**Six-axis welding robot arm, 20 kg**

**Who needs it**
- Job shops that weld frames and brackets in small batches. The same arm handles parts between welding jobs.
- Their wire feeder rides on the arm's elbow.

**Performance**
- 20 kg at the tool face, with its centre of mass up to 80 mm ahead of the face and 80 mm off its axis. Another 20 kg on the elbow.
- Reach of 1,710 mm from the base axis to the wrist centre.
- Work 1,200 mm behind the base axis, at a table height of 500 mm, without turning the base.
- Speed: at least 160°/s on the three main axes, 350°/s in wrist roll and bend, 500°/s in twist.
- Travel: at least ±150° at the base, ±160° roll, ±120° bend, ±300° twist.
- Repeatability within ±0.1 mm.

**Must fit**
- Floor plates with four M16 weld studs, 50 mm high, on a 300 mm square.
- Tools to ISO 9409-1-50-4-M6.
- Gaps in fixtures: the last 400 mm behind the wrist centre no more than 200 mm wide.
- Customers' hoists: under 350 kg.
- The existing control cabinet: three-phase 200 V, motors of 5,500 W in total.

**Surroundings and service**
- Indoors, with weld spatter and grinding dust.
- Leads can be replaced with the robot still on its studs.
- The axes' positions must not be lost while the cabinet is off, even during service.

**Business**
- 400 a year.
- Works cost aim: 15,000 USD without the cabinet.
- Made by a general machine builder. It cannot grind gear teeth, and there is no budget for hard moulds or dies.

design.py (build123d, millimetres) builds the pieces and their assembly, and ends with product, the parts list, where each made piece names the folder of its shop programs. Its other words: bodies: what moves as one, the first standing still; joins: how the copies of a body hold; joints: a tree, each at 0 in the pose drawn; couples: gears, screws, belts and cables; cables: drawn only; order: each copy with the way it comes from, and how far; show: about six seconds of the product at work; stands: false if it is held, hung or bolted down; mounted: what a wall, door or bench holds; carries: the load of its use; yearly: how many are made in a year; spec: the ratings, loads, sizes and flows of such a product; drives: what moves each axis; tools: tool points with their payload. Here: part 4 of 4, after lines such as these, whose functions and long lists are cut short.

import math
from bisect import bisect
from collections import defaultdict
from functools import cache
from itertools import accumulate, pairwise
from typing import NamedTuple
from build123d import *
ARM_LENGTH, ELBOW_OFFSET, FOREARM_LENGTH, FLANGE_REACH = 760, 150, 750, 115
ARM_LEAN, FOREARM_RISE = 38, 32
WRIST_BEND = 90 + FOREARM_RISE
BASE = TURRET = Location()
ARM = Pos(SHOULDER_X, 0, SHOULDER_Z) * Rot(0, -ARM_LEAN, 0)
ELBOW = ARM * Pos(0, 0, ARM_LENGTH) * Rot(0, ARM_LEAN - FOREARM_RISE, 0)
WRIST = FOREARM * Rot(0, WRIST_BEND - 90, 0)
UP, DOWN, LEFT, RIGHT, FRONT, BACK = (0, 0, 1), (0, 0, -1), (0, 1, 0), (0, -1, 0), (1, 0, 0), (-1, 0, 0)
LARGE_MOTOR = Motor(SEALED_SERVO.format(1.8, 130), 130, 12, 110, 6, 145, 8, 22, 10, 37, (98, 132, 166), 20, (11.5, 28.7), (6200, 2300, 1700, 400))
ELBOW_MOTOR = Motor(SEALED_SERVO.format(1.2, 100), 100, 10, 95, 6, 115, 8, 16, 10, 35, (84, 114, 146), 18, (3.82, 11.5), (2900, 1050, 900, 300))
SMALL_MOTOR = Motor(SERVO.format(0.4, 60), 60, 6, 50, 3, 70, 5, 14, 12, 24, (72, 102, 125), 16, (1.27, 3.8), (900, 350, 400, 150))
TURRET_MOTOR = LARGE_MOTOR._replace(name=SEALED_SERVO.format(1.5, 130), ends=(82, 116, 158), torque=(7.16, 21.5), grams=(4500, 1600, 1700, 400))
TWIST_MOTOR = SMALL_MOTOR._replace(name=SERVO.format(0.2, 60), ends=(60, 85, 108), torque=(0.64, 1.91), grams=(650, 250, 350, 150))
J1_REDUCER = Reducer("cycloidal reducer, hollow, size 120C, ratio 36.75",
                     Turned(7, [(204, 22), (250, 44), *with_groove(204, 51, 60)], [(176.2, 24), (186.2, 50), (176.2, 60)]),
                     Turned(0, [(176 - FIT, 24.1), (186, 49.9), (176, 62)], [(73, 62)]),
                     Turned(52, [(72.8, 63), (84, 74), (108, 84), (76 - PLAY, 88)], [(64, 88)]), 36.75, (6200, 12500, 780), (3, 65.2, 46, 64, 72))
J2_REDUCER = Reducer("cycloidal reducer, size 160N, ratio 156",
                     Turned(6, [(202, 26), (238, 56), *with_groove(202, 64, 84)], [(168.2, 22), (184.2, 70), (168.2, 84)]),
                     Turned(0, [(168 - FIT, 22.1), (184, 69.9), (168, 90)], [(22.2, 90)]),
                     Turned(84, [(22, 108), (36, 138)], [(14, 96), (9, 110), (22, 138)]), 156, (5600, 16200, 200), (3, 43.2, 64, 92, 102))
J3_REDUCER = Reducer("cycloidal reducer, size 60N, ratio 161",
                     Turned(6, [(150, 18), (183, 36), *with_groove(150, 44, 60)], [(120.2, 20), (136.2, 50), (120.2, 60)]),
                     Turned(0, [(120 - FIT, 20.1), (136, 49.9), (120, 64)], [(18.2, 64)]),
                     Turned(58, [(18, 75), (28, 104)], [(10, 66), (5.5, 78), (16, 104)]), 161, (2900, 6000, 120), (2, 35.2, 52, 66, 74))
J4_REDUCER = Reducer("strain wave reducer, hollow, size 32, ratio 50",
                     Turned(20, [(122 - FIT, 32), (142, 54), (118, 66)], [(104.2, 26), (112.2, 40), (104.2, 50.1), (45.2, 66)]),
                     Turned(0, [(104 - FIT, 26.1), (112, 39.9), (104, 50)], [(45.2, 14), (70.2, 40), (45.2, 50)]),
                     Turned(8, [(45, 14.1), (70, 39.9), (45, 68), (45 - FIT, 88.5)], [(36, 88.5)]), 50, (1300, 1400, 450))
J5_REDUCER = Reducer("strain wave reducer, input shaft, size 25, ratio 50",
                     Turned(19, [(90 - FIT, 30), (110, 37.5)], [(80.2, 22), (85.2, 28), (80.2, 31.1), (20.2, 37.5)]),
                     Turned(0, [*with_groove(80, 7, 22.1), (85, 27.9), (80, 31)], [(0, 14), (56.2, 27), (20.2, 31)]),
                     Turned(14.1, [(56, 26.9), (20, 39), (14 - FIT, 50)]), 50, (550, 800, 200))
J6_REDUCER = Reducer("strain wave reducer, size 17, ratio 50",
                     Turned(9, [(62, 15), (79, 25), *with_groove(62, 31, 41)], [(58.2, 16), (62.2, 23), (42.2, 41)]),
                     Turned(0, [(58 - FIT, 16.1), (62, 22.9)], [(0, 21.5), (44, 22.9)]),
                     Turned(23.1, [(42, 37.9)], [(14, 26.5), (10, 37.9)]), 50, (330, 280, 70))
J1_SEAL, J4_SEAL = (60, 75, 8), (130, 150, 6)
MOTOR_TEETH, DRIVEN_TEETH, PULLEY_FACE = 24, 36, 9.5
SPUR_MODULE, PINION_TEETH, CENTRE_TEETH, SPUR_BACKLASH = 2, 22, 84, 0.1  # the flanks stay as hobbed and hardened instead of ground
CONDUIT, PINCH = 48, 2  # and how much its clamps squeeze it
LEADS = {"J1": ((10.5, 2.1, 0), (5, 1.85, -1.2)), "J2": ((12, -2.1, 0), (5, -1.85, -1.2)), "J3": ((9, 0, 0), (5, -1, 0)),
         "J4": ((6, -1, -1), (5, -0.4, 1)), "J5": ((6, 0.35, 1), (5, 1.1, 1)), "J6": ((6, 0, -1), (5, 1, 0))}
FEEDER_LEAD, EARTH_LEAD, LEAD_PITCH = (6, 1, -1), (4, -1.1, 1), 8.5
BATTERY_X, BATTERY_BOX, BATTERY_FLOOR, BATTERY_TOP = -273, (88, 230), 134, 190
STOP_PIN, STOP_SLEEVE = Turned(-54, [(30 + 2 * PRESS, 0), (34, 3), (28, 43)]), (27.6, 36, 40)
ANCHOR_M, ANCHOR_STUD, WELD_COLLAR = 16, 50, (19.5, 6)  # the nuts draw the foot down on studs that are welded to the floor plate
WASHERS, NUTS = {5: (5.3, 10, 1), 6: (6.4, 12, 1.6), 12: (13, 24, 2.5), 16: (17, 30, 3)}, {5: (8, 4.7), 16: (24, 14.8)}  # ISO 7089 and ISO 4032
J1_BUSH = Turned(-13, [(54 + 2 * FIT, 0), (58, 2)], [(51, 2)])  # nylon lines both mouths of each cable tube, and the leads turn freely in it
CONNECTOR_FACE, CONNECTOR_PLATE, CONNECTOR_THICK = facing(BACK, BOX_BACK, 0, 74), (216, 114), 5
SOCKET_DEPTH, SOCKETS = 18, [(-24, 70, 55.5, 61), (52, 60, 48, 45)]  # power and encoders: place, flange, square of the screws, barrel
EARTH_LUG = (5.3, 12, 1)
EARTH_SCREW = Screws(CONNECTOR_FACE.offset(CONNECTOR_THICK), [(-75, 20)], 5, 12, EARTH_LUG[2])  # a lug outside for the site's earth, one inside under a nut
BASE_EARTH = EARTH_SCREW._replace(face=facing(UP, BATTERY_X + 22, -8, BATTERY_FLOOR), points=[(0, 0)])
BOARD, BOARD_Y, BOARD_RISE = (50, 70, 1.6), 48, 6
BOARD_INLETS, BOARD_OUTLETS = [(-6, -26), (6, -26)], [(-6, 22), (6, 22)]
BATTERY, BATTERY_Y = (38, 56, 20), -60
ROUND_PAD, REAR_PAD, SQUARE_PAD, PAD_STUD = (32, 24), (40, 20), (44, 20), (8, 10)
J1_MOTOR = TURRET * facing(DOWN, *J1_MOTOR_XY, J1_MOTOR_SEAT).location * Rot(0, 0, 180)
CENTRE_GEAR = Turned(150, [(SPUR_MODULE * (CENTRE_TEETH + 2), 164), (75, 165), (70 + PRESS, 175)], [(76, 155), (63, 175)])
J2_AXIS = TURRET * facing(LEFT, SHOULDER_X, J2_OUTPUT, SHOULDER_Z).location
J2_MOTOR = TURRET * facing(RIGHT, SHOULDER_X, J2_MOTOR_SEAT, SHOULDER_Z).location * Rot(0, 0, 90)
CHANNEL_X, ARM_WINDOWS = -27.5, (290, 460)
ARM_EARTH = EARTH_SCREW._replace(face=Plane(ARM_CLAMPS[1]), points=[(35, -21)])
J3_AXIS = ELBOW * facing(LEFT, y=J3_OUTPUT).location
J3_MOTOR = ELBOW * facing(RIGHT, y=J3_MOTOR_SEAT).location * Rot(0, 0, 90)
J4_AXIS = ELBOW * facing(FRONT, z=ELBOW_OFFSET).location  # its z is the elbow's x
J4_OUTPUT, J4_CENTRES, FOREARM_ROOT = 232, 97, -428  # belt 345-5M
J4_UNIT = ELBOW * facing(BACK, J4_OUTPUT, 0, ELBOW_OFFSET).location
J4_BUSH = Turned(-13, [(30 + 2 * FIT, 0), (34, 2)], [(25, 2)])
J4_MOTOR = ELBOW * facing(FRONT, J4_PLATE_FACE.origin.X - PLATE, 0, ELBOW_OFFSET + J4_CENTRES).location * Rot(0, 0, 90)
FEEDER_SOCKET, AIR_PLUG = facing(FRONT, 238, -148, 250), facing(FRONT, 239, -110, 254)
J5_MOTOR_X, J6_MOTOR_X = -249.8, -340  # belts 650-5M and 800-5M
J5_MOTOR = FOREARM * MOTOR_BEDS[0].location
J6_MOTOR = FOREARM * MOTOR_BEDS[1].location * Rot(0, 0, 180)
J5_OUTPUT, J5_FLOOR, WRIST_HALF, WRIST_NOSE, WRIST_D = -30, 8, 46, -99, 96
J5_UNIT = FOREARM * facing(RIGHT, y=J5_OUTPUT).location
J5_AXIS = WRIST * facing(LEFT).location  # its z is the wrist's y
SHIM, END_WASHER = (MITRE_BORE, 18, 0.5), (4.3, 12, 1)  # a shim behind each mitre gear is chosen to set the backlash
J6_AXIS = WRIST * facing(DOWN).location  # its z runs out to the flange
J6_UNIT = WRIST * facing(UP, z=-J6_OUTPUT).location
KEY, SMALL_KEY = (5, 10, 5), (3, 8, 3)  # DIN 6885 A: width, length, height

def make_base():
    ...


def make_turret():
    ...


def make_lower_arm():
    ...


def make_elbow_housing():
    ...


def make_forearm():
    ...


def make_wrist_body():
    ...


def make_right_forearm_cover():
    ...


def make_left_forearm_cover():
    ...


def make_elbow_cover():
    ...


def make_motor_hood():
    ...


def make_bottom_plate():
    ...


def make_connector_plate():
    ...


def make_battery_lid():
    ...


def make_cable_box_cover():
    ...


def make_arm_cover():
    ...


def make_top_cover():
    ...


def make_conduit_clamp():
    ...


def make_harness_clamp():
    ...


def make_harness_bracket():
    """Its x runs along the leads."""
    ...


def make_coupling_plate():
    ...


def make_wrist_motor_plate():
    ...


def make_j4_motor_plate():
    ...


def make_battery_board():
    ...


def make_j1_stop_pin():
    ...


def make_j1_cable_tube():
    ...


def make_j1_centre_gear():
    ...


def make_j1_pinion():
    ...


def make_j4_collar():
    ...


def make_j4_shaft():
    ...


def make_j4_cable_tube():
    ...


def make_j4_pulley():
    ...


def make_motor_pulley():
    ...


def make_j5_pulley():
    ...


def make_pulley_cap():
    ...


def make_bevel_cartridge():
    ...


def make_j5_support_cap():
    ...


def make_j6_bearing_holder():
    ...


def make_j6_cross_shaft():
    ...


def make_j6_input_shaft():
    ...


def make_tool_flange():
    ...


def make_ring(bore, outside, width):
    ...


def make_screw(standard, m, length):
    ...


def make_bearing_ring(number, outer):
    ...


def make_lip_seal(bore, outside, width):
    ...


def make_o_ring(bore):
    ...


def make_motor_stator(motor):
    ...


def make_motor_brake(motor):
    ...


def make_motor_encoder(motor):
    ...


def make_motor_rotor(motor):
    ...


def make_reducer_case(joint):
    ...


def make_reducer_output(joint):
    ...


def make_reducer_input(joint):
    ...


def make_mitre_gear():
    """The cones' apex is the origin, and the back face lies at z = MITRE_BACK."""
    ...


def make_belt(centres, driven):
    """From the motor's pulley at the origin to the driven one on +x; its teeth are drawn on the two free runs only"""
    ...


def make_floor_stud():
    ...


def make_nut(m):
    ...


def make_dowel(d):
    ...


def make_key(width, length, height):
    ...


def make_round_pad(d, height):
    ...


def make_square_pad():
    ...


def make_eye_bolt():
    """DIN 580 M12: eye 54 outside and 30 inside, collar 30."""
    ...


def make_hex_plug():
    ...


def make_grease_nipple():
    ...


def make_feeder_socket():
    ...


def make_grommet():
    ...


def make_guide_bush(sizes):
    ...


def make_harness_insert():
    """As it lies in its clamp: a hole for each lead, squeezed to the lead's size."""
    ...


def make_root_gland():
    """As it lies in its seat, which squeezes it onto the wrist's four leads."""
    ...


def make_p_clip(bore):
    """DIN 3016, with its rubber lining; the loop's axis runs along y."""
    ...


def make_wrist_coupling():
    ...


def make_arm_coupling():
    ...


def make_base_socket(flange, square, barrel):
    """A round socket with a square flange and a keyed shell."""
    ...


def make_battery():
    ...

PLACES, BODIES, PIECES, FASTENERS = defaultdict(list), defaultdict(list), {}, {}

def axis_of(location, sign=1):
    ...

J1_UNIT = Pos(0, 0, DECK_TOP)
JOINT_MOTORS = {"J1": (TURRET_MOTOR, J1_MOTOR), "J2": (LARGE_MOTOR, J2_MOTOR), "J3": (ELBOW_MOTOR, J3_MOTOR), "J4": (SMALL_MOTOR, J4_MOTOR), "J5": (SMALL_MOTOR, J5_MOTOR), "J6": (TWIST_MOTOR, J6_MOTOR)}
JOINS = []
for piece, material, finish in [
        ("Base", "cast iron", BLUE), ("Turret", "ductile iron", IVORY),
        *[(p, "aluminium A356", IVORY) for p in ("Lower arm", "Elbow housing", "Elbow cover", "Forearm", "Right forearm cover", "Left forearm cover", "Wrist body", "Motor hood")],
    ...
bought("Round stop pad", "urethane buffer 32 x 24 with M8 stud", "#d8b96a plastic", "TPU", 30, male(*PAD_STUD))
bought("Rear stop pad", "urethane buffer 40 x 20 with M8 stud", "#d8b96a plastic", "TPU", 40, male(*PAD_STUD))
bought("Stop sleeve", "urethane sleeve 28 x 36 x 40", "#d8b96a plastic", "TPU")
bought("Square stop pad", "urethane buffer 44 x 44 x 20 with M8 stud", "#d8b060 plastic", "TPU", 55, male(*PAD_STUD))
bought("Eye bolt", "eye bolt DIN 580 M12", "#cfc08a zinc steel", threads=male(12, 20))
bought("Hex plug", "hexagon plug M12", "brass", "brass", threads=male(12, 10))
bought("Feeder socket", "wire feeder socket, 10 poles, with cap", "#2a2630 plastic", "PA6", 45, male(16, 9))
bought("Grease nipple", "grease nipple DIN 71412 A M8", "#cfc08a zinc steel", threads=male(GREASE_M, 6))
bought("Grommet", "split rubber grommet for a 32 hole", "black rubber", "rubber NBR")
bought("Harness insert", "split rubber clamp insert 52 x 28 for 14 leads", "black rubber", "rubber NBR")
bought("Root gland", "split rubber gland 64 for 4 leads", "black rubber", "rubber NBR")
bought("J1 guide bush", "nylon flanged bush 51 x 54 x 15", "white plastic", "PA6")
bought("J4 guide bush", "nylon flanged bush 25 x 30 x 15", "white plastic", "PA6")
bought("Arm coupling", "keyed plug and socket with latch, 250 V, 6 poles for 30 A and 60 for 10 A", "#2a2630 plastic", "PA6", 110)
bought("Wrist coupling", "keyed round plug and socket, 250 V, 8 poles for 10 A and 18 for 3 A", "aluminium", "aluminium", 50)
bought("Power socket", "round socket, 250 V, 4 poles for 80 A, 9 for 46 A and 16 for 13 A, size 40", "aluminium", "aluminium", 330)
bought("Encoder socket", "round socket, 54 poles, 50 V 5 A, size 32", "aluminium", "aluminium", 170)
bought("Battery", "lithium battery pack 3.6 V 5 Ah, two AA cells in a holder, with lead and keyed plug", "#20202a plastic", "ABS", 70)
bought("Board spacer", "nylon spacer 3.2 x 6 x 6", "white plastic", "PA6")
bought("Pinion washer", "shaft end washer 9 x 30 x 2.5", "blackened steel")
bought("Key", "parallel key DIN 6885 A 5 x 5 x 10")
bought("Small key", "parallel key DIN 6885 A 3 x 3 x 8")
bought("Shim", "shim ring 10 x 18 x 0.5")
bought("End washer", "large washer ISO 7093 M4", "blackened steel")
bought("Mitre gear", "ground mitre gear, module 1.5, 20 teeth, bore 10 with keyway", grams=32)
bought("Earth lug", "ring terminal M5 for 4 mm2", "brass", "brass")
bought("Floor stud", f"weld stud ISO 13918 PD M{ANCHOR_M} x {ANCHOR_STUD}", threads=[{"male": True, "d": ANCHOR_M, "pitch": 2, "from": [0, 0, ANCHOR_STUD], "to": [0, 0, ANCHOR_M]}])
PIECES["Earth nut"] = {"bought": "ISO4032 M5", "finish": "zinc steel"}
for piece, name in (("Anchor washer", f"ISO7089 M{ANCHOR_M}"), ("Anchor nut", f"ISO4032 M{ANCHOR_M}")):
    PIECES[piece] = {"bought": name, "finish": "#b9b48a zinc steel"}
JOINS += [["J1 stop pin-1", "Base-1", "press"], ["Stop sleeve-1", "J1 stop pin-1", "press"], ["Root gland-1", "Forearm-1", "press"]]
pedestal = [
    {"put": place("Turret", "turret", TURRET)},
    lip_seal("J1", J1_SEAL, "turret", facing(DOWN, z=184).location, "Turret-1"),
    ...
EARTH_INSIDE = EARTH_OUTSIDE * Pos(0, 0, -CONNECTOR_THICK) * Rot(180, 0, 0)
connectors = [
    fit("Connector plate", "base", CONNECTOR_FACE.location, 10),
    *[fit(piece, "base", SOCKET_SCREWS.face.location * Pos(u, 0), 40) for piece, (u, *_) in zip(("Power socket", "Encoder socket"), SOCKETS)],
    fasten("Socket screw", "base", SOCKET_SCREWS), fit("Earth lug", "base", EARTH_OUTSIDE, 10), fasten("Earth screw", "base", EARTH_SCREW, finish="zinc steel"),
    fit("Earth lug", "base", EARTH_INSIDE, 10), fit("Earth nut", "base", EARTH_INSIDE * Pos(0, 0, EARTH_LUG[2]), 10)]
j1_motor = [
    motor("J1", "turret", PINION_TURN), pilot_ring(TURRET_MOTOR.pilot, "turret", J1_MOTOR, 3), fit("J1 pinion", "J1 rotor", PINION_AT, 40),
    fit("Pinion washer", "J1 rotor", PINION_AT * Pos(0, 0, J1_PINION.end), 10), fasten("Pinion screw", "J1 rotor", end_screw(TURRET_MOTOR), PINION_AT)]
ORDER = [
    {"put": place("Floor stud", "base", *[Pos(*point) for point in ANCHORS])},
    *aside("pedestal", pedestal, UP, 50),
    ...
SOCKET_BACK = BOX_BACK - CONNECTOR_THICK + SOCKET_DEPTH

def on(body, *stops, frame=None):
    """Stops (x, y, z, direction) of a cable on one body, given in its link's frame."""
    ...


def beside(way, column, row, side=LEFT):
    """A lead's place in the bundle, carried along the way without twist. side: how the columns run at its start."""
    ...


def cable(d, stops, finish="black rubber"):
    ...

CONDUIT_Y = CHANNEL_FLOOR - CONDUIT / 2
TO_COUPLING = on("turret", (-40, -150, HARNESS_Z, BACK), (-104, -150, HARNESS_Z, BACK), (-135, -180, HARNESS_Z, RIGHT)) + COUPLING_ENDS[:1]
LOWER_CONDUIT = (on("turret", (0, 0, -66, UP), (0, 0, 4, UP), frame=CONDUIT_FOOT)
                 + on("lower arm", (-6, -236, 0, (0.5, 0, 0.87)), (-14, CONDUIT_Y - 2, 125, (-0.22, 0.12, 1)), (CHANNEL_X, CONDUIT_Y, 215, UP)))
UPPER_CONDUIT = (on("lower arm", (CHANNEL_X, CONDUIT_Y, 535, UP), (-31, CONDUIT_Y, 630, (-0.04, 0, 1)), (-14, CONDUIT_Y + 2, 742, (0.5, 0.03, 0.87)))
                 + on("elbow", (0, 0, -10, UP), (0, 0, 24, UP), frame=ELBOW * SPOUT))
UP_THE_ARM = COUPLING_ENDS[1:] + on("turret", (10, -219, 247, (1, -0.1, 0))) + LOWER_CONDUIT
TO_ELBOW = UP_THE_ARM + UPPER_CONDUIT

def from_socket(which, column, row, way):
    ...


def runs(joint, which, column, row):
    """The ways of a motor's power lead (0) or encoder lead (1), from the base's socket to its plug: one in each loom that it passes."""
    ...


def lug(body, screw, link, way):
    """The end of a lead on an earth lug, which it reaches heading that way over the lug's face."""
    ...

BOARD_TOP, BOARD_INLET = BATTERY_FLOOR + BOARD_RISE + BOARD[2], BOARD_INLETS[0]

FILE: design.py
PLATE_LUG = on("base", (0, 7, 2.5, RIGHT), frame=EARTH_INSIDE)
CABLES = [
    *[cable(d, way, ("black rubber", "grey rubber")[which]) for joint, pair in LEADS.items() for which, (d, *cell) in enumerate(pair) for way in runs(joint, which, *cell)],
    cable(FEEDER_LEAD[0], from_socket(0, *FEEDER_LEAD[1:], TO_COUPLING)),
    cable(FEEDER_LEAD[0], beside(TO_ELBOW, *FEEDER_LEAD[1:], UP) + on("elbow", (212, -162, 160, UP), (208, -156, 228, UP)) + on("elbow", (0, 0, -9, UP), frame=ELBOW * FEEDER_SOCKET.location)),
    cable(CONDUIT, LOWER_CONDUIT, "#2b252e rubber"), cable(CONDUIT, UPPER_CONDUIT, "#2b252e rubber"),
    *[cable(1.6, on("base", (BATTERY_X - 10 + pin, BATTERY_Y + BATTERY[1] / 2, BATTERY_FLOOR + 12, LEFT), (BATTERY_X - 10 + pin, 6, BOARD_TOP + 22, LEFT),
                    (BATTERY_X + BOARD_INLET[0] + pin, BOARD_Y + BOARD_INLET[1], BOARD_TOP, DOWN)), finish) for pin, finish in ((-1, "red rubber"), (1, "black rubber"))],
    *[cable(3, on("base", (BATTERY_X + x, BOARD_Y + y, BOARD_TOP, UP), (BATTERY_X + x, 16, BOARD_TOP + rise, RIGHT), (BATTERY_X + x / 2, -4, BATTERY_FLOOR + 4, DOWN),
                  (BATTERY_X, 16 + x, 104, (0, 0.7, -0.7)), (SOCKET_BACK, SOCKETS[1][0] + x, CONNECTOR_FACE.origin.Z + 15, BACK)), "grey rubber") for (x, y), rise in zip(BOARD_OUTLETS, (36, 30))],
    *[cable(EARTH_LEAD[0], way, "green rubber") for way in (
        on("base", (SOCKET_BACK, SOCKETS[0][0] - 22, CONNECTOR_FACE.origin.Z + 12, FRONT), (-288, -62, 92, (0, -1, 0.2)), (-303, -78, 89, (-1, 0, -0.7))) + PLATE_LUG,
        on("base", (SOCKET_BACK, SOCKETS[0][0], CONNECTOR_FACE.origin.Z + 22, FRONT), (BATTERY_X - 2, -15, BATTERY_FLOOR - 12, UP), (BATTERY_X - 2, -15, BATTERY_FLOOR + 6, UP),
           (BATTERY_X - 3, -31, BATTERY_FLOOR + 26, RIGHT), (BATTERY_X + 10, -44, BATTERY_FLOOR + 27, FRONT), (BATTERY_X + 24, -32, BATTERY_FLOOR + 12, (0, 1, -0.8))) + lug("base", BASE_EARTH, BASE, LEFT),
        from_socket(0, *EARTH_LEAD[1:], TO_COUPLING),
        beside(UP_THE_ARM + on("lower arm", (CHANNEL_X, CONDUIT_Y, 420, UP)), *EARTH_LEAD[1:], UP) + lug("lower arm", ARM_EARTH, ARM, (0, 1, -0.8)))]]


def copies(piece, shape):
    return [at * shape for at in PLACES[piece]]


def screw_copies(piece):
    return copies(piece, make_screw(*FASTENERS[piece]))


if __name__ == "__main__":
    assembly = Compound(children=[
        PLACES["Turret"][0] * make_turret(),  # Turret-1
        PLACES["J1 lip seal"][0] * make_lip_seal(*J1_SEAL),  # J1 lip seal-1
        PLACES["Bearing 6814 outer"][0] * make_bearing_ring("6814", outer=True),  # Bearing 6814 outer-1
        PLACES["Bearing 6814 inner"][0] * make_bearing_ring("6814", outer=False),  # Bearing 6814 inner-1

        PLACES["J1 reducer case"][0] * make_reducer_case("J1"),  # J1 reducer case-1
        PLACES["J1 reducer output"][0] * make_reducer_output("J1"),  # J1 reducer output-1
        PLACES["J1 reducer input"][0] * make_reducer_input("J1"),  # J1 reducer input-1
        PLACES["O-ring 201"][0] * make_o_ring(201),  # O-ring 201-1
        *copies("Dowel 8", make_dowel(8)),  # Dowel 8
        PLACES["J1 centre gear"][0] * make_j1_centre_gear(),  # J1 centre gear-1
        *screw_copies("Centre gear screw"),  # Centre gear screw
        *screw_copies("J1 case bolt"),  # J1 case bolt
        PLACES["Base"][0] * make_base(),  # Base-1
        *copies("O-ring 107", make_o_ring(107)),  # O-ring 107
        PLACES["J1 stop pin"][0] * make_j1_stop_pin(),  # J1 stop pin-1
        PLACES["Stop sleeve"][0] * make_ring(*STOP_SLEEVE),  # Stop sleeve-1
        *screw_copies("Drain plug"),  # Drain plug
        *screw_copies("J1 output bolt"),  # J1 output bolt
        PLACES["O-ring 60"][0] * make_o_ring(60),  # O-ring 60-1
        PLACES["J1 cable tube"][0] * make_j1_cable_tube(),  # J1 cable tube-1
        *screw_copies("J1 tube screw"),  # J1 tube screw
        *copies("J1 guide bush", make_guide_bush(J1_BUSH)),  # J1 guide bush
        PLACES["Bottom plate"][0] * make_bottom_plate(),  # Bottom plate-1
        *screw_copies("Bottom screw"),  # Bottom screw
        PLACES["Connector plate"][0] * make_connector_plate(),  # Connector plate-1
        PLACES["Power socket"][0] * make_base_socket(*SOCKETS[0][1:]),  # Power socket-1
        PLACES["Encoder socket"][0] * make_base_socket(*SOCKETS[1][1:]),  # Encoder socket-1
        *screw_copies("Socket screw"),  # Socket screw
        *copies("Earth lug", make_ring(*EARTH_LUG)),  # Earth lug
        *screw_copies("Earth screw"),  # Earth screw
        PLACES["Earth nut"][0] * make_nut(EARTH_SCREW.m),  # Earth nut-1
        PLACES["J1 motor stator"][0] * make_motor_stator(TURRET_MOTOR),  # J1 motor stator-1
        PLACES["J1 motor rotor"][0] * make_motor_rotor(TURRET_MOTOR),  # J1 motor rotor-1
        PLACES["J1 motor brake"][0] * make_motor_brake(TURRET_MOTOR),  # J1 motor brake-1
        PLACES["J1 motor encoder"][0] * make_motor_encoder(TURRET_MOTOR),  # J1 motor encoder-1
        PLACES["J1 pinion"][0] * make_j1_pinion(),  # J1 pinion-1
        PLACES["Pinion washer"][0] * make_ring(9, 30, 2.5),  # Pinion washer-1
        *screw_copies("Pinion screw"),  # Pinion screw
        *copies("Floor stud", make_floor_stud()),  # Floor stud
        *copies("Anchor washer", make_ring(*WASHERS[ANCHOR_M])),  # Anchor washer
        *copies("Anchor nut", make_nut(ANCHOR_M)),  # Anchor nut
        *screw_copies("Connector plate screw"),  # Connector plate screw
        *screw_copies("J1 motor bolt"),  # J1 motor bolt
        PLACES["J2 reducer case"][0] * make_reducer_case("J2"),  # J2 reducer case-1
        PLACES["J2 reducer output"][0] * make_reducer_output("J2"),  # J2 reducer output-1
        PLACES["J2 reducer input"][0] * make_reducer_input("J2"),  # J2 reducer input-1
        PLACES["O-ring 199"][0] * make_o_ring(199),  # O-ring 199-1
        *screw_copies("J2 case bolt"),  # J2 case bolt
        PLACES["J2 motor stator"][0] * make_motor_stator(LARGE_MOTOR),  # J2 motor stator-1
        PLACES["J2 motor rotor"][0] * make_motor_rotor(LARGE_MOTOR),  # J2 motor rotor-1
        PLACES["J2 motor brake"][0] * make_motor_brake(LARGE_MOTOR),  # J2 motor brake-1
        PLACES["J2 motor encoder"][0] * make_motor_encoder(LARGE_MOTOR),  # J2 motor encoder-1
        *screw_copies("Motor bolt"),  # Motor bolt
        *screw_copies("J2 input gear screw"),  # J2 input gear screw
        PLACES["Lower arm"][0] * make_lower_arm(),  # Lower arm-1
        *copies("O-ring 59", make_o_ring(59)),  # O-ring 59
        *copies("Hub washer", make_ring(*WASHERS[12])),  # Hub washer
        *screw_copies("J2 hub bolt"),  # J2 hub bolt
        PLACES["Elbow housing"][0] * make_elbow_housing(),  # Elbow housing-1
        PLACES["J3 reducer case"][0] * make_reducer_case("J3"),  # J3 reducer case-1
        PLACES["J3 reducer output"][0] * make_reducer_output("J3"),  # J3 reducer output-1
        PLACES["J3 reducer input"][0] * make_reducer_input("J3"),  # J3 reducer input-1
        PLACES["O-ring 147"][0] * make_o_ring(147),  # O-ring 147-1
        *screw_copies("J3 case bolt"),  # J3 case bolt
        PLACES["J3 motor stator"][0] * make_motor_stator(ELBOW_MOTOR),  # J3 motor stator-1
        PLACES["J3 motor rotor"][0] * make_motor_rotor(ELBOW_MOTOR),  # J3 motor rotor-1
        PLACES["J3 motor brake"][0] * make_motor_brake(ELBOW_MOTOR),  # J3 motor brake-1
        PLACES["J3 motor encoder"][0] * make_motor_encoder(ELBOW_MOTOR),  # J3 motor encoder-1
        PLACES["O-ring 92"][0] * make_o_ring(92),  # O-ring 92-1
        *screw_copies("J3 input gear screw"),  # J3 input gear screw
        PLACES["J4 collar"][0] * make_j4_collar(),  # J4 collar-1
        PLACES["Bearing 6822 outer"][0] * make_bearing_ring("6822", outer=True),  # Bearing 6822 outer-1
        PLACES["Bearing 6822 inner"][0] * make_bearing_ring("6822", outer=False),  # Bearing 6822 inner-1
        PLACES["J4 lip seal"][0] * make_lip_seal(*J4_SEAL),  # J4 lip seal-1
        PLACES["J4 reducer case"][0] * make_reducer_case("J4"),  # J4 reducer case-1
        PLACES["J4 reducer output"][0] * make_reducer_output("J4"),  # J4 reducer output-1
        PLACES["J4 reducer input"][0] * make_reducer_input("J4"),  # J4 reducer input-1
        *screw_copies("J4 case screw"),  # J4 case screw
        *copies("Dowel 4", make_dowel(4)),  # Dowel 4
        PLACES["J4 shaft"][0] * make_j4_shaft(),  # J4 shaft-1
        *screw_copies("J4 output screw"),  # J4 output screw
        PLACES["Dowel 6"][0] * make_dowel(6),  # Dowel 6-1
        PLACES["J4 cable tube"][0] * make_j4_cable_tube(),  # J4 cable tube-1
        *screw_copies("J4 tube screw"),  # J4 tube screw
        *copies("J4 guide bush", make_guide_bush(J4_BUSH)),  # J4 guide bush
        PLACES["J4 pulley"][0] * make_j4_pulley(),  # J4 pulley-1
        *screw_copies("J4 set screw"),  # J4 set screw
        *screw_copies("Collar screw"),  # Collar screw
        PLACES["J4 motor stator"][0] * make_motor_stator(SMALL_MOTOR),  # J4 motor stator-1
        PLACES["J4 motor rotor"][0] * make_motor_rotor(SMALL_MOTOR),  # J4 motor rotor-1
        PLACES["J4 motor brake"][0] * make_motor_brake(SMALL_MOTOR),  # J4 motor brake-1
        PLACES["J4 motor encoder"][0] * make_motor_encoder(SMALL_MOTOR),  # J4 motor encoder-1
        PLACES["J4 motor plate"][0] * make_j4_motor_plate(),  # J4 motor plate-1
        *screw_copies("Small motor screw"),  # Small motor screw
        *copies("Motor pulley", make_motor_pulley()),  # Motor pulley
        *copies("Pulley cap", make_pulley_cap()),  # Pulley cap
        *screw_copies("Pulley screw"),  # Pulley screw
        *copies("Plate washer", make_ring(*WASHERS[5])),  # Plate washer
        *screw_copies("Motor plate screw"),  # Motor plate screw
        PLACES["J4 belt"][0] * make_belt(J4_CENTRES, DRIVEN_TEETH),  # J4 belt-1
        *screw_copies("J3 hub bolt"),  # J3 hub bolt
        PLACES["Forearm"][0] * make_forearm(),  # Forearm-1
        PLACES["J6 bearing holder"][0] * make_j6_bearing_holder(),  # J6 bearing holder-1
        *copies("Bearing 6002 outer", make_bearing_ring("6002", outer=True)),  # Bearing 6002 outer
        *copies("Bearing 6002 inner", make_bearing_ring("6002", outer=False)),  # Bearing 6002 inner
        PLACES["J6 input shaft"][0] * make_j6_input_shaft(),  # J6 input shaft-1
        *copies("Mitre gear", make_mitre_gear()),  # Mitre gear
        *copies("Shim", make_ring(*SHIM)),  # Shim
        *copies("Small key", make_key(*SMALL_KEY)),  # Small key
        *copies("End washer", make_ring(*END_WASHER)),  # End washer
        *screw_copies("End screw"),  # End screw
        PLACES["Bevel cartridge"][0] * make_bevel_cartridge(),  # Bevel cartridge-1
        PLACES["J6 cross shaft"][0] * make_j6_cross_shaft(),  # J6 cross shaft-1
        PLACES["Key"][0] * make_key(*KEY),  # Key-1
        PLACES["J5 support cap"][0] * make_j5_support_cap(),  # J5 support cap-1
        PLACES["Bearing 6808 outer"][0] * make_bearing_ring("6808", outer=True),  # Bearing 6808 outer-1
        PLACES["Bearing 6808 inner"][0] * make_bearing_ring("6808", outer=False),  # Bearing 6808 inner-1
        PLACES["Wrist body"][0] * make_wrist_body(),  # Wrist body-1
        PLACES["J5 reducer case"][0] * make_reducer_case("J5"),  # J5 reducer case-1
        PLACES["J5 reducer output"][0] * make_reducer_output("J5"),  # J5 reducer output-1
        PLACES["J5 reducer input"][0] * make_reducer_input("J5"),  # J5 reducer input-1
        PLACES["O-ring 77"][0] * make_o_ring(77),  # O-ring 77-1
        *screw_copies("J5 output screw"),  # J5 output screw
        *copies("J5 output washer", make_ring(*WASHERS[5])),  # J5 output washer
        *screw_copies("Cheek screw"),  # Cheek screw
        PLACES["O-ring 50"][0] * make_o_ring(50),  # O-ring 50-1
        *screw_copies("Holder screw"),  # Holder screw
        PLACES["J6 reducer case"][0] * make_reducer_case("J6"),  # J6 reducer case-1
        PLACES["J6 reducer output"][0] * make_reducer_output("J6"),  # J6 reducer output-1
        PLACES["J6 reducer input"][0] * make_reducer_input("J6"),  # J6 reducer input-1
        *screw_copies("J6 case screw"),  # J6 case screw
        PLACES["Tool flange"][0] * make_tool_flange(),  # Tool flange-1
        *screw_copies("Flange screw"),  # Flange screw
        *screw_copies("Cartridge screw"),  # Cartridge screw
        *screw_copies("Zero mark screw"),  # Zero mark screw
        PLACES["J5 pulley"][0] * make_j5_pulley(),  # J5 pulley-1
        PLACES["J5 motor stator"][0] * make_motor_stator(SMALL_MOTOR),  # J5 motor stator-1
        PLACES["J5 motor rotor"][0] * make_motor_rotor(SMALL_MOTOR),  # J5 motor rotor-1
        PLACES["J5 motor brake"][0] * make_motor_brake(SMALL_MOTOR),  # J5 motor brake-1
        PLACES["J5 motor encoder"][0] * make_motor_encoder(SMALL_MOTOR),  # J5 motor encoder-1
        *copies("Wrist motor plate", make_wrist_motor_plate()),  # Wrist motor plate
        PLACES["J6 motor stator"][0] * make_motor_stator(TWIST_MOTOR),  # J6 motor stator-1
        PLACES["J6 motor rotor"][0] * make_motor_rotor(TWIST_MOTOR),  # J6 motor rotor-1
        PLACES["J6 motor brake"][0] * make_motor_brake(TWIST_MOTOR),  # J6 motor brake-1
        PLACES["J6 motor encoder"][0] * make_motor_encoder(TWIST_MOTOR),  # J6 motor encoder-1
        PLACES["J5 belt"][0] * make_belt(-J5_MOTOR_X, DRIVEN_TEETH),  # J5 belt-1
        PLACES["J6 belt"][0] * make_belt(-J6_MOTOR_X, MOTOR_TEETH),  # J6 belt-1
        *screw_copies("Forearm bolt"),  # Forearm bolt
        *copies("Forearm washer", make_ring(*WASHERS[6])),  # Forearm washer
        PLACES["Root gland"][0] * make_root_gland(),  # Root gland-1
        *screw_copies("Grease plug"),  # Grease plug
        *copies("Grease nipple", make_grease_nipple()),  # Grease nipple
        *copies("Harness bracket", make_harness_bracket()),  # Harness bracket
        *copies("Harness insert", make_harness_insert()),  # Harness insert
        *copies("Harness clamp", make_harness_clamp()),  # Harness clamp
        *screw_copies("Bracket screw"),  # Bracket screw
        PLACES["Arm coupling"][0] * make_arm_coupling(),  # Arm coupling-1
        *screw_copies("Coupling screw"),  # Coupling screw
        PLACES["Coupling plate"][0] * make_coupling_plate(),  # Coupling plate-1
        PLACES["P-clip 24"][0] * make_p_clip(24),  # P-clip 24-1
        PLACES["P-clip 15"][0] * make_p_clip(15),  # P-clip 15-1
        PLACES["Wrist coupling"][0] * make_wrist_coupling(),  # Wrist coupling-1
        *copies("Grommet", make_grommet()),  # Grommet
        PLACES["Feeder socket"][0] * make_feeder_socket(),  # Feeder socket-1
        *copies("Hex plug", make_hex_plug()),  # Hex plug
        *copies("Conduit clamp", make_conduit_clamp()),  # Conduit clamp
        *screw_copies("Clamp screw"),  # Clamp screw
        *copies("Board spacer", make_ring(3.2, 6, BOARD_RISE)),  # Board spacer
        PLACES["Battery board"][0] * make_battery_board(),  # Battery board-1
        *screw_copies("Board screw"),  # Board screw
        PLACES["Battery"][0] * make_battery(),  # Battery-1
        *screw_copies("Battery screw"),  # Battery screw
        PLACES["Battery lid"][0] * make_battery_lid(),  # Battery lid-1
        *screw_copies("Lid screw"),  # Lid screw
        PLACES["Top cover"][0] * make_top_cover(),  # Top cover-1
        *screw_copies("Top cover screw"),  # Top cover screw
        PLACES["Cable box cover"][0] * make_cable_box_cover(),  # Cable box cover-1
        *screw_copies("Cover screw"),  # Cover screw
        *screw_copies("Cover bolt"),  # Cover bolt
        PLACES["Arm cover"][0] * make_arm_cover(),  # Arm cover-1
        PLACES["Elbow cover"][0] * make_elbow_cover(),  # Elbow cover-1
        *screw_copies("Elbow cover screw"),  # Elbow cover screw
        PLACES["Motor hood"][0] * make_motor_hood(),  # Motor hood-1
        *screw_copies("Hood screw"),  # Hood screw
        PLACES["Right forearm cover"][0] * make_right_forearm_cover(),  # Right forearm cover-1
        *screw_copies("Forearm cover screw"),  # Forearm cover screw
        PLACES["Left forearm cover"][0] * make_left_forearm_cover(),  # Left forearm cover-1
        PLACES["Square stop pad"][0] * make_square_pad(),  # Square stop pad-1
        PLACES["Round stop pad"][0] * make_round_pad(*ROUND_PAD),  # Round stop pad-1
        *copies("Rear stop pad", make_round_pad(*REAR_PAD)),  # Rear stop pad
        *copies("Eye bolt", make_eye_bolt()),  # Eye bolt
    ])


def hinge(name, on, moves, at, axis, span=None):
    return {"name": name, "type": "hinge", "on": on, "moves": moves, "at": list(at.position), "axis": [round(v, 9) for v in axis], **({"range": span} if span else {})}


def drive(joint, gearing, efficiency, speed, most, **more):
    """What the motor gives at the joint; most: the rated and peak torque that the reducer and the amplifier allow."""
    rated, peak = (round(torque * gearing * efficiency) for torque in JOINT_MOTORS[joint][0].torque)
    return {"joint": joint, "by": [f"{joint} motor stator-1", f"{joint} motor rotor-1"], "rated": min(rated, most[0]), "peak": min(peak, most[1]), "speed": speed, "brake": True, **more}


def in_unit(joint, follows, ratio):
    return {"follows": follows, "drive": joint, "ratio": ratio, "between": [f"{joint} reducer input-1", f"{joint} reducer output-1"], "unit": True}


SPUR_RATIO, BELT_RATIO = CENTRE_TEETH / PINION_TEETH, DRIVEN_TEETH / MOTOR_TEETH
ELBOW_FOLD = ARM_LEAN - FOREARM_RISE

product = {
    "name": "Six-axis welding robot arm, 20 kg, 1710 mm",
    "yearly": 400,
    "pieces": PIECES,
    "bodies": {"base": BODIES["base"], **BODIES},
    "joins": JOINS,
    "joints": [
        hinge("J1", "base", "turret", J1_UNIT, UP, [-170, 170]),
        hinge("J2", "turret", "lower arm", J2_AXIS, LEFT, [-100 + ARM_LEAN, 155 + ARM_LEAN]),
        hinge("J3", "lower arm", "elbow", J3_AXIS, LEFT, [-180 - ELBOW_FOLD, 80 - ELBOW_FOLD]),
        hinge("J4", "elbow", "forearm", J4_UNIT, axis_of(J4_AXIS), [-180, 180]),
        hinge("J5", "forearm", "wrist", J5_UNIT, LEFT, [-140 - WRIST_BEND, 140 - WRIST_BEND]),
        hinge("J6", "wrist", "flange", J6_UNIT, axis_of(J6_AXIS), [-360, 360]),
        hinge("J1 centre gear", "turret", "J1 centre gear", Pos(0, 0, CENTRE_GEAR.start), UP),
        hinge("J1 rotor", "turret", "J1 rotor", J1_MOTOR, UP),
        hinge("J2 rotor", "turret", "J2 rotor", J2_MOTOR, LEFT),
        hinge("J3 rotor", "elbow", "J3 rotor", J3_MOTOR, LEFT),
        hinge("J4 input", "elbow", "J4 input", J4_UNIT, axis_of(J4_AXIS)),
        hinge("J4 rotor", "elbow", "J4 rotor", J4_MOTOR, axis_of(J4_AXIS)),
        hinge("J5 input", "forearm", "J5 input", J5_UNIT, LEFT),
        hinge("J5 rotor", "forearm", "J5 rotor", J5_MOTOR, LEFT),
        hinge("J6 input", "wrist", "J6 input", J6_UNIT, axis_of(J6_AXIS)),
        hinge("J6 cross shaft", "wrist", "J6 cross shaft", J5_AXIS * Pos(0, 0, WRIST_HALF), LEFT),
        hinge("J6 rotor", "forearm", "J6 rotor", J6_MOTOR, LEFT)],
    "couples": [
        in_unit("J1", "J1 centre gear", -J1_REDUCER.ratio),
        {"follows": "J1 rotor", "drive": "J1 centre gear", "ratio": -SPUR_RATIO, "between": ["J1 pinion-1", "J1 centre gear-1"]},
        in_unit("J2", "J2 rotor", J2_REDUCER.ratio),
        in_unit("J3", "J3 rotor", -J3_REDUCER.ratio),
        in_unit("J4", "J4 input", -J4_REDUCER.ratio),
        {"follows": "J4 rotor", "drive": "J4 input", "between": ["Motor pulley-1", "J4 pulley-1"], "belt": "J4 belt-1"},
        in_unit("J5", "J5 input", -J5_REDUCER.ratio),
        {"follows": "J5 rotor", "drive": "J5 input", "between": ["Motor pulley-3", "J5 pulley-1"], "belt": "J5 belt-1"},
        in_unit("J6", "J6 input", -J6_REDUCER.ratio),
        {"follows": "J6 cross shaft", "drive": "J6 input", "ratio": -1, "between": ["Mitre gear-2", "Mitre gear-1"]},
        # The J6 motor also turns by J5's angle, which the controller allows for; this couple leaves that share out
        {"follows": "J6 rotor", "drive": "J6 cross shaft", "between": ["Motor pulley-4", "Motor pulley-2"], "belt": "J6 belt-1"}],
    # At full stretch, with both loads and the tool's at the wrist's rated offset, J2 is asked 1,255 N m and J3 410: four fifths of their ratings.
    # J2's amplifier holds its peak to 3,200 N m, which tilts the J1 reducer's bearing with 3,800 of the 3,920 allowed. The wrist is rated for 43.7, 43.7 and 19.6.
    "drives": [
        drive("J1", J1_REDUCER.ratio * SPUR_RATIO, 0.8, 195, (1176, 2940)),
        drive("J2", J2_REDUCER.ratio, 0.85, 190, (1600, 3200)),
        drive("J3", J3_REDUCER.ratio, 0.85, 180, (600, 1500)),
        drive("J4", J4_REDUCER.ratio * BELT_RATIO, 0.7, 400, (99, 281)),
        drive("J5", J5_REDUCER.ratio * BELT_RATIO, 0.7, 400, (51, 127)),
        drive("J6", J6_REDUCER.ratio, 0.7, 600, (21, 44), **{"with": "J5"})],
    "tools": [{"on": "Tool flange-1", "at": list((WRIST * Pos(0, 0, -FLANGE_REACH)).position), "payload_kg": 20}],
    "cables": CABLES,
    "order": ORDER,
    "show": [
        {"move": {"J1": -50, "J2": 58, "J3": 4, "J5": -62}, "seconds": 1.4},
        {"move": {"J1": -45, "J2": 78, "J3": 8, "J4": 30, "J5": -80, "J6": -120}, "seconds": 0.8},
        {"move": {"J1": 0, "J2": 66, "J3": 28, "J4": 0, "J5": -90, "J6": 60}, "seconds": 1.2, "steady": True},
        {"move": {"J1": 45, "J2": 78, "J3": 8, "J4": -30, "J5": -80, "J6": 260}, "seconds": 1.2, "steady": True},
        {"move": {"J1": 60, "J2": 30, "J3": -20, "J4": -120, "J5": -150, "J6": 120}, "seconds": 0.9},
        {"move": {"J1": 0, "J2": 0, "J3": 0, "J4": 0, "J5": 0, "J6": 0}, "seconds": 1.2}],
    "stands": False,
    "mounted": ["Base-1", *(f"Floor stud-{k}" for k in range(1, 5))],
    "carries": [{"on": ["Tool flange-1"], "newtons": 196}, {"on": ["Elbow housing-1"], "newtons": 196}],
    "spec": {"grams": 315000, "volts": 200, "watts": 5500, "mates": [["Tool flange-1", "PCD 50"], ["Base-1", "holes 300"]]},
}
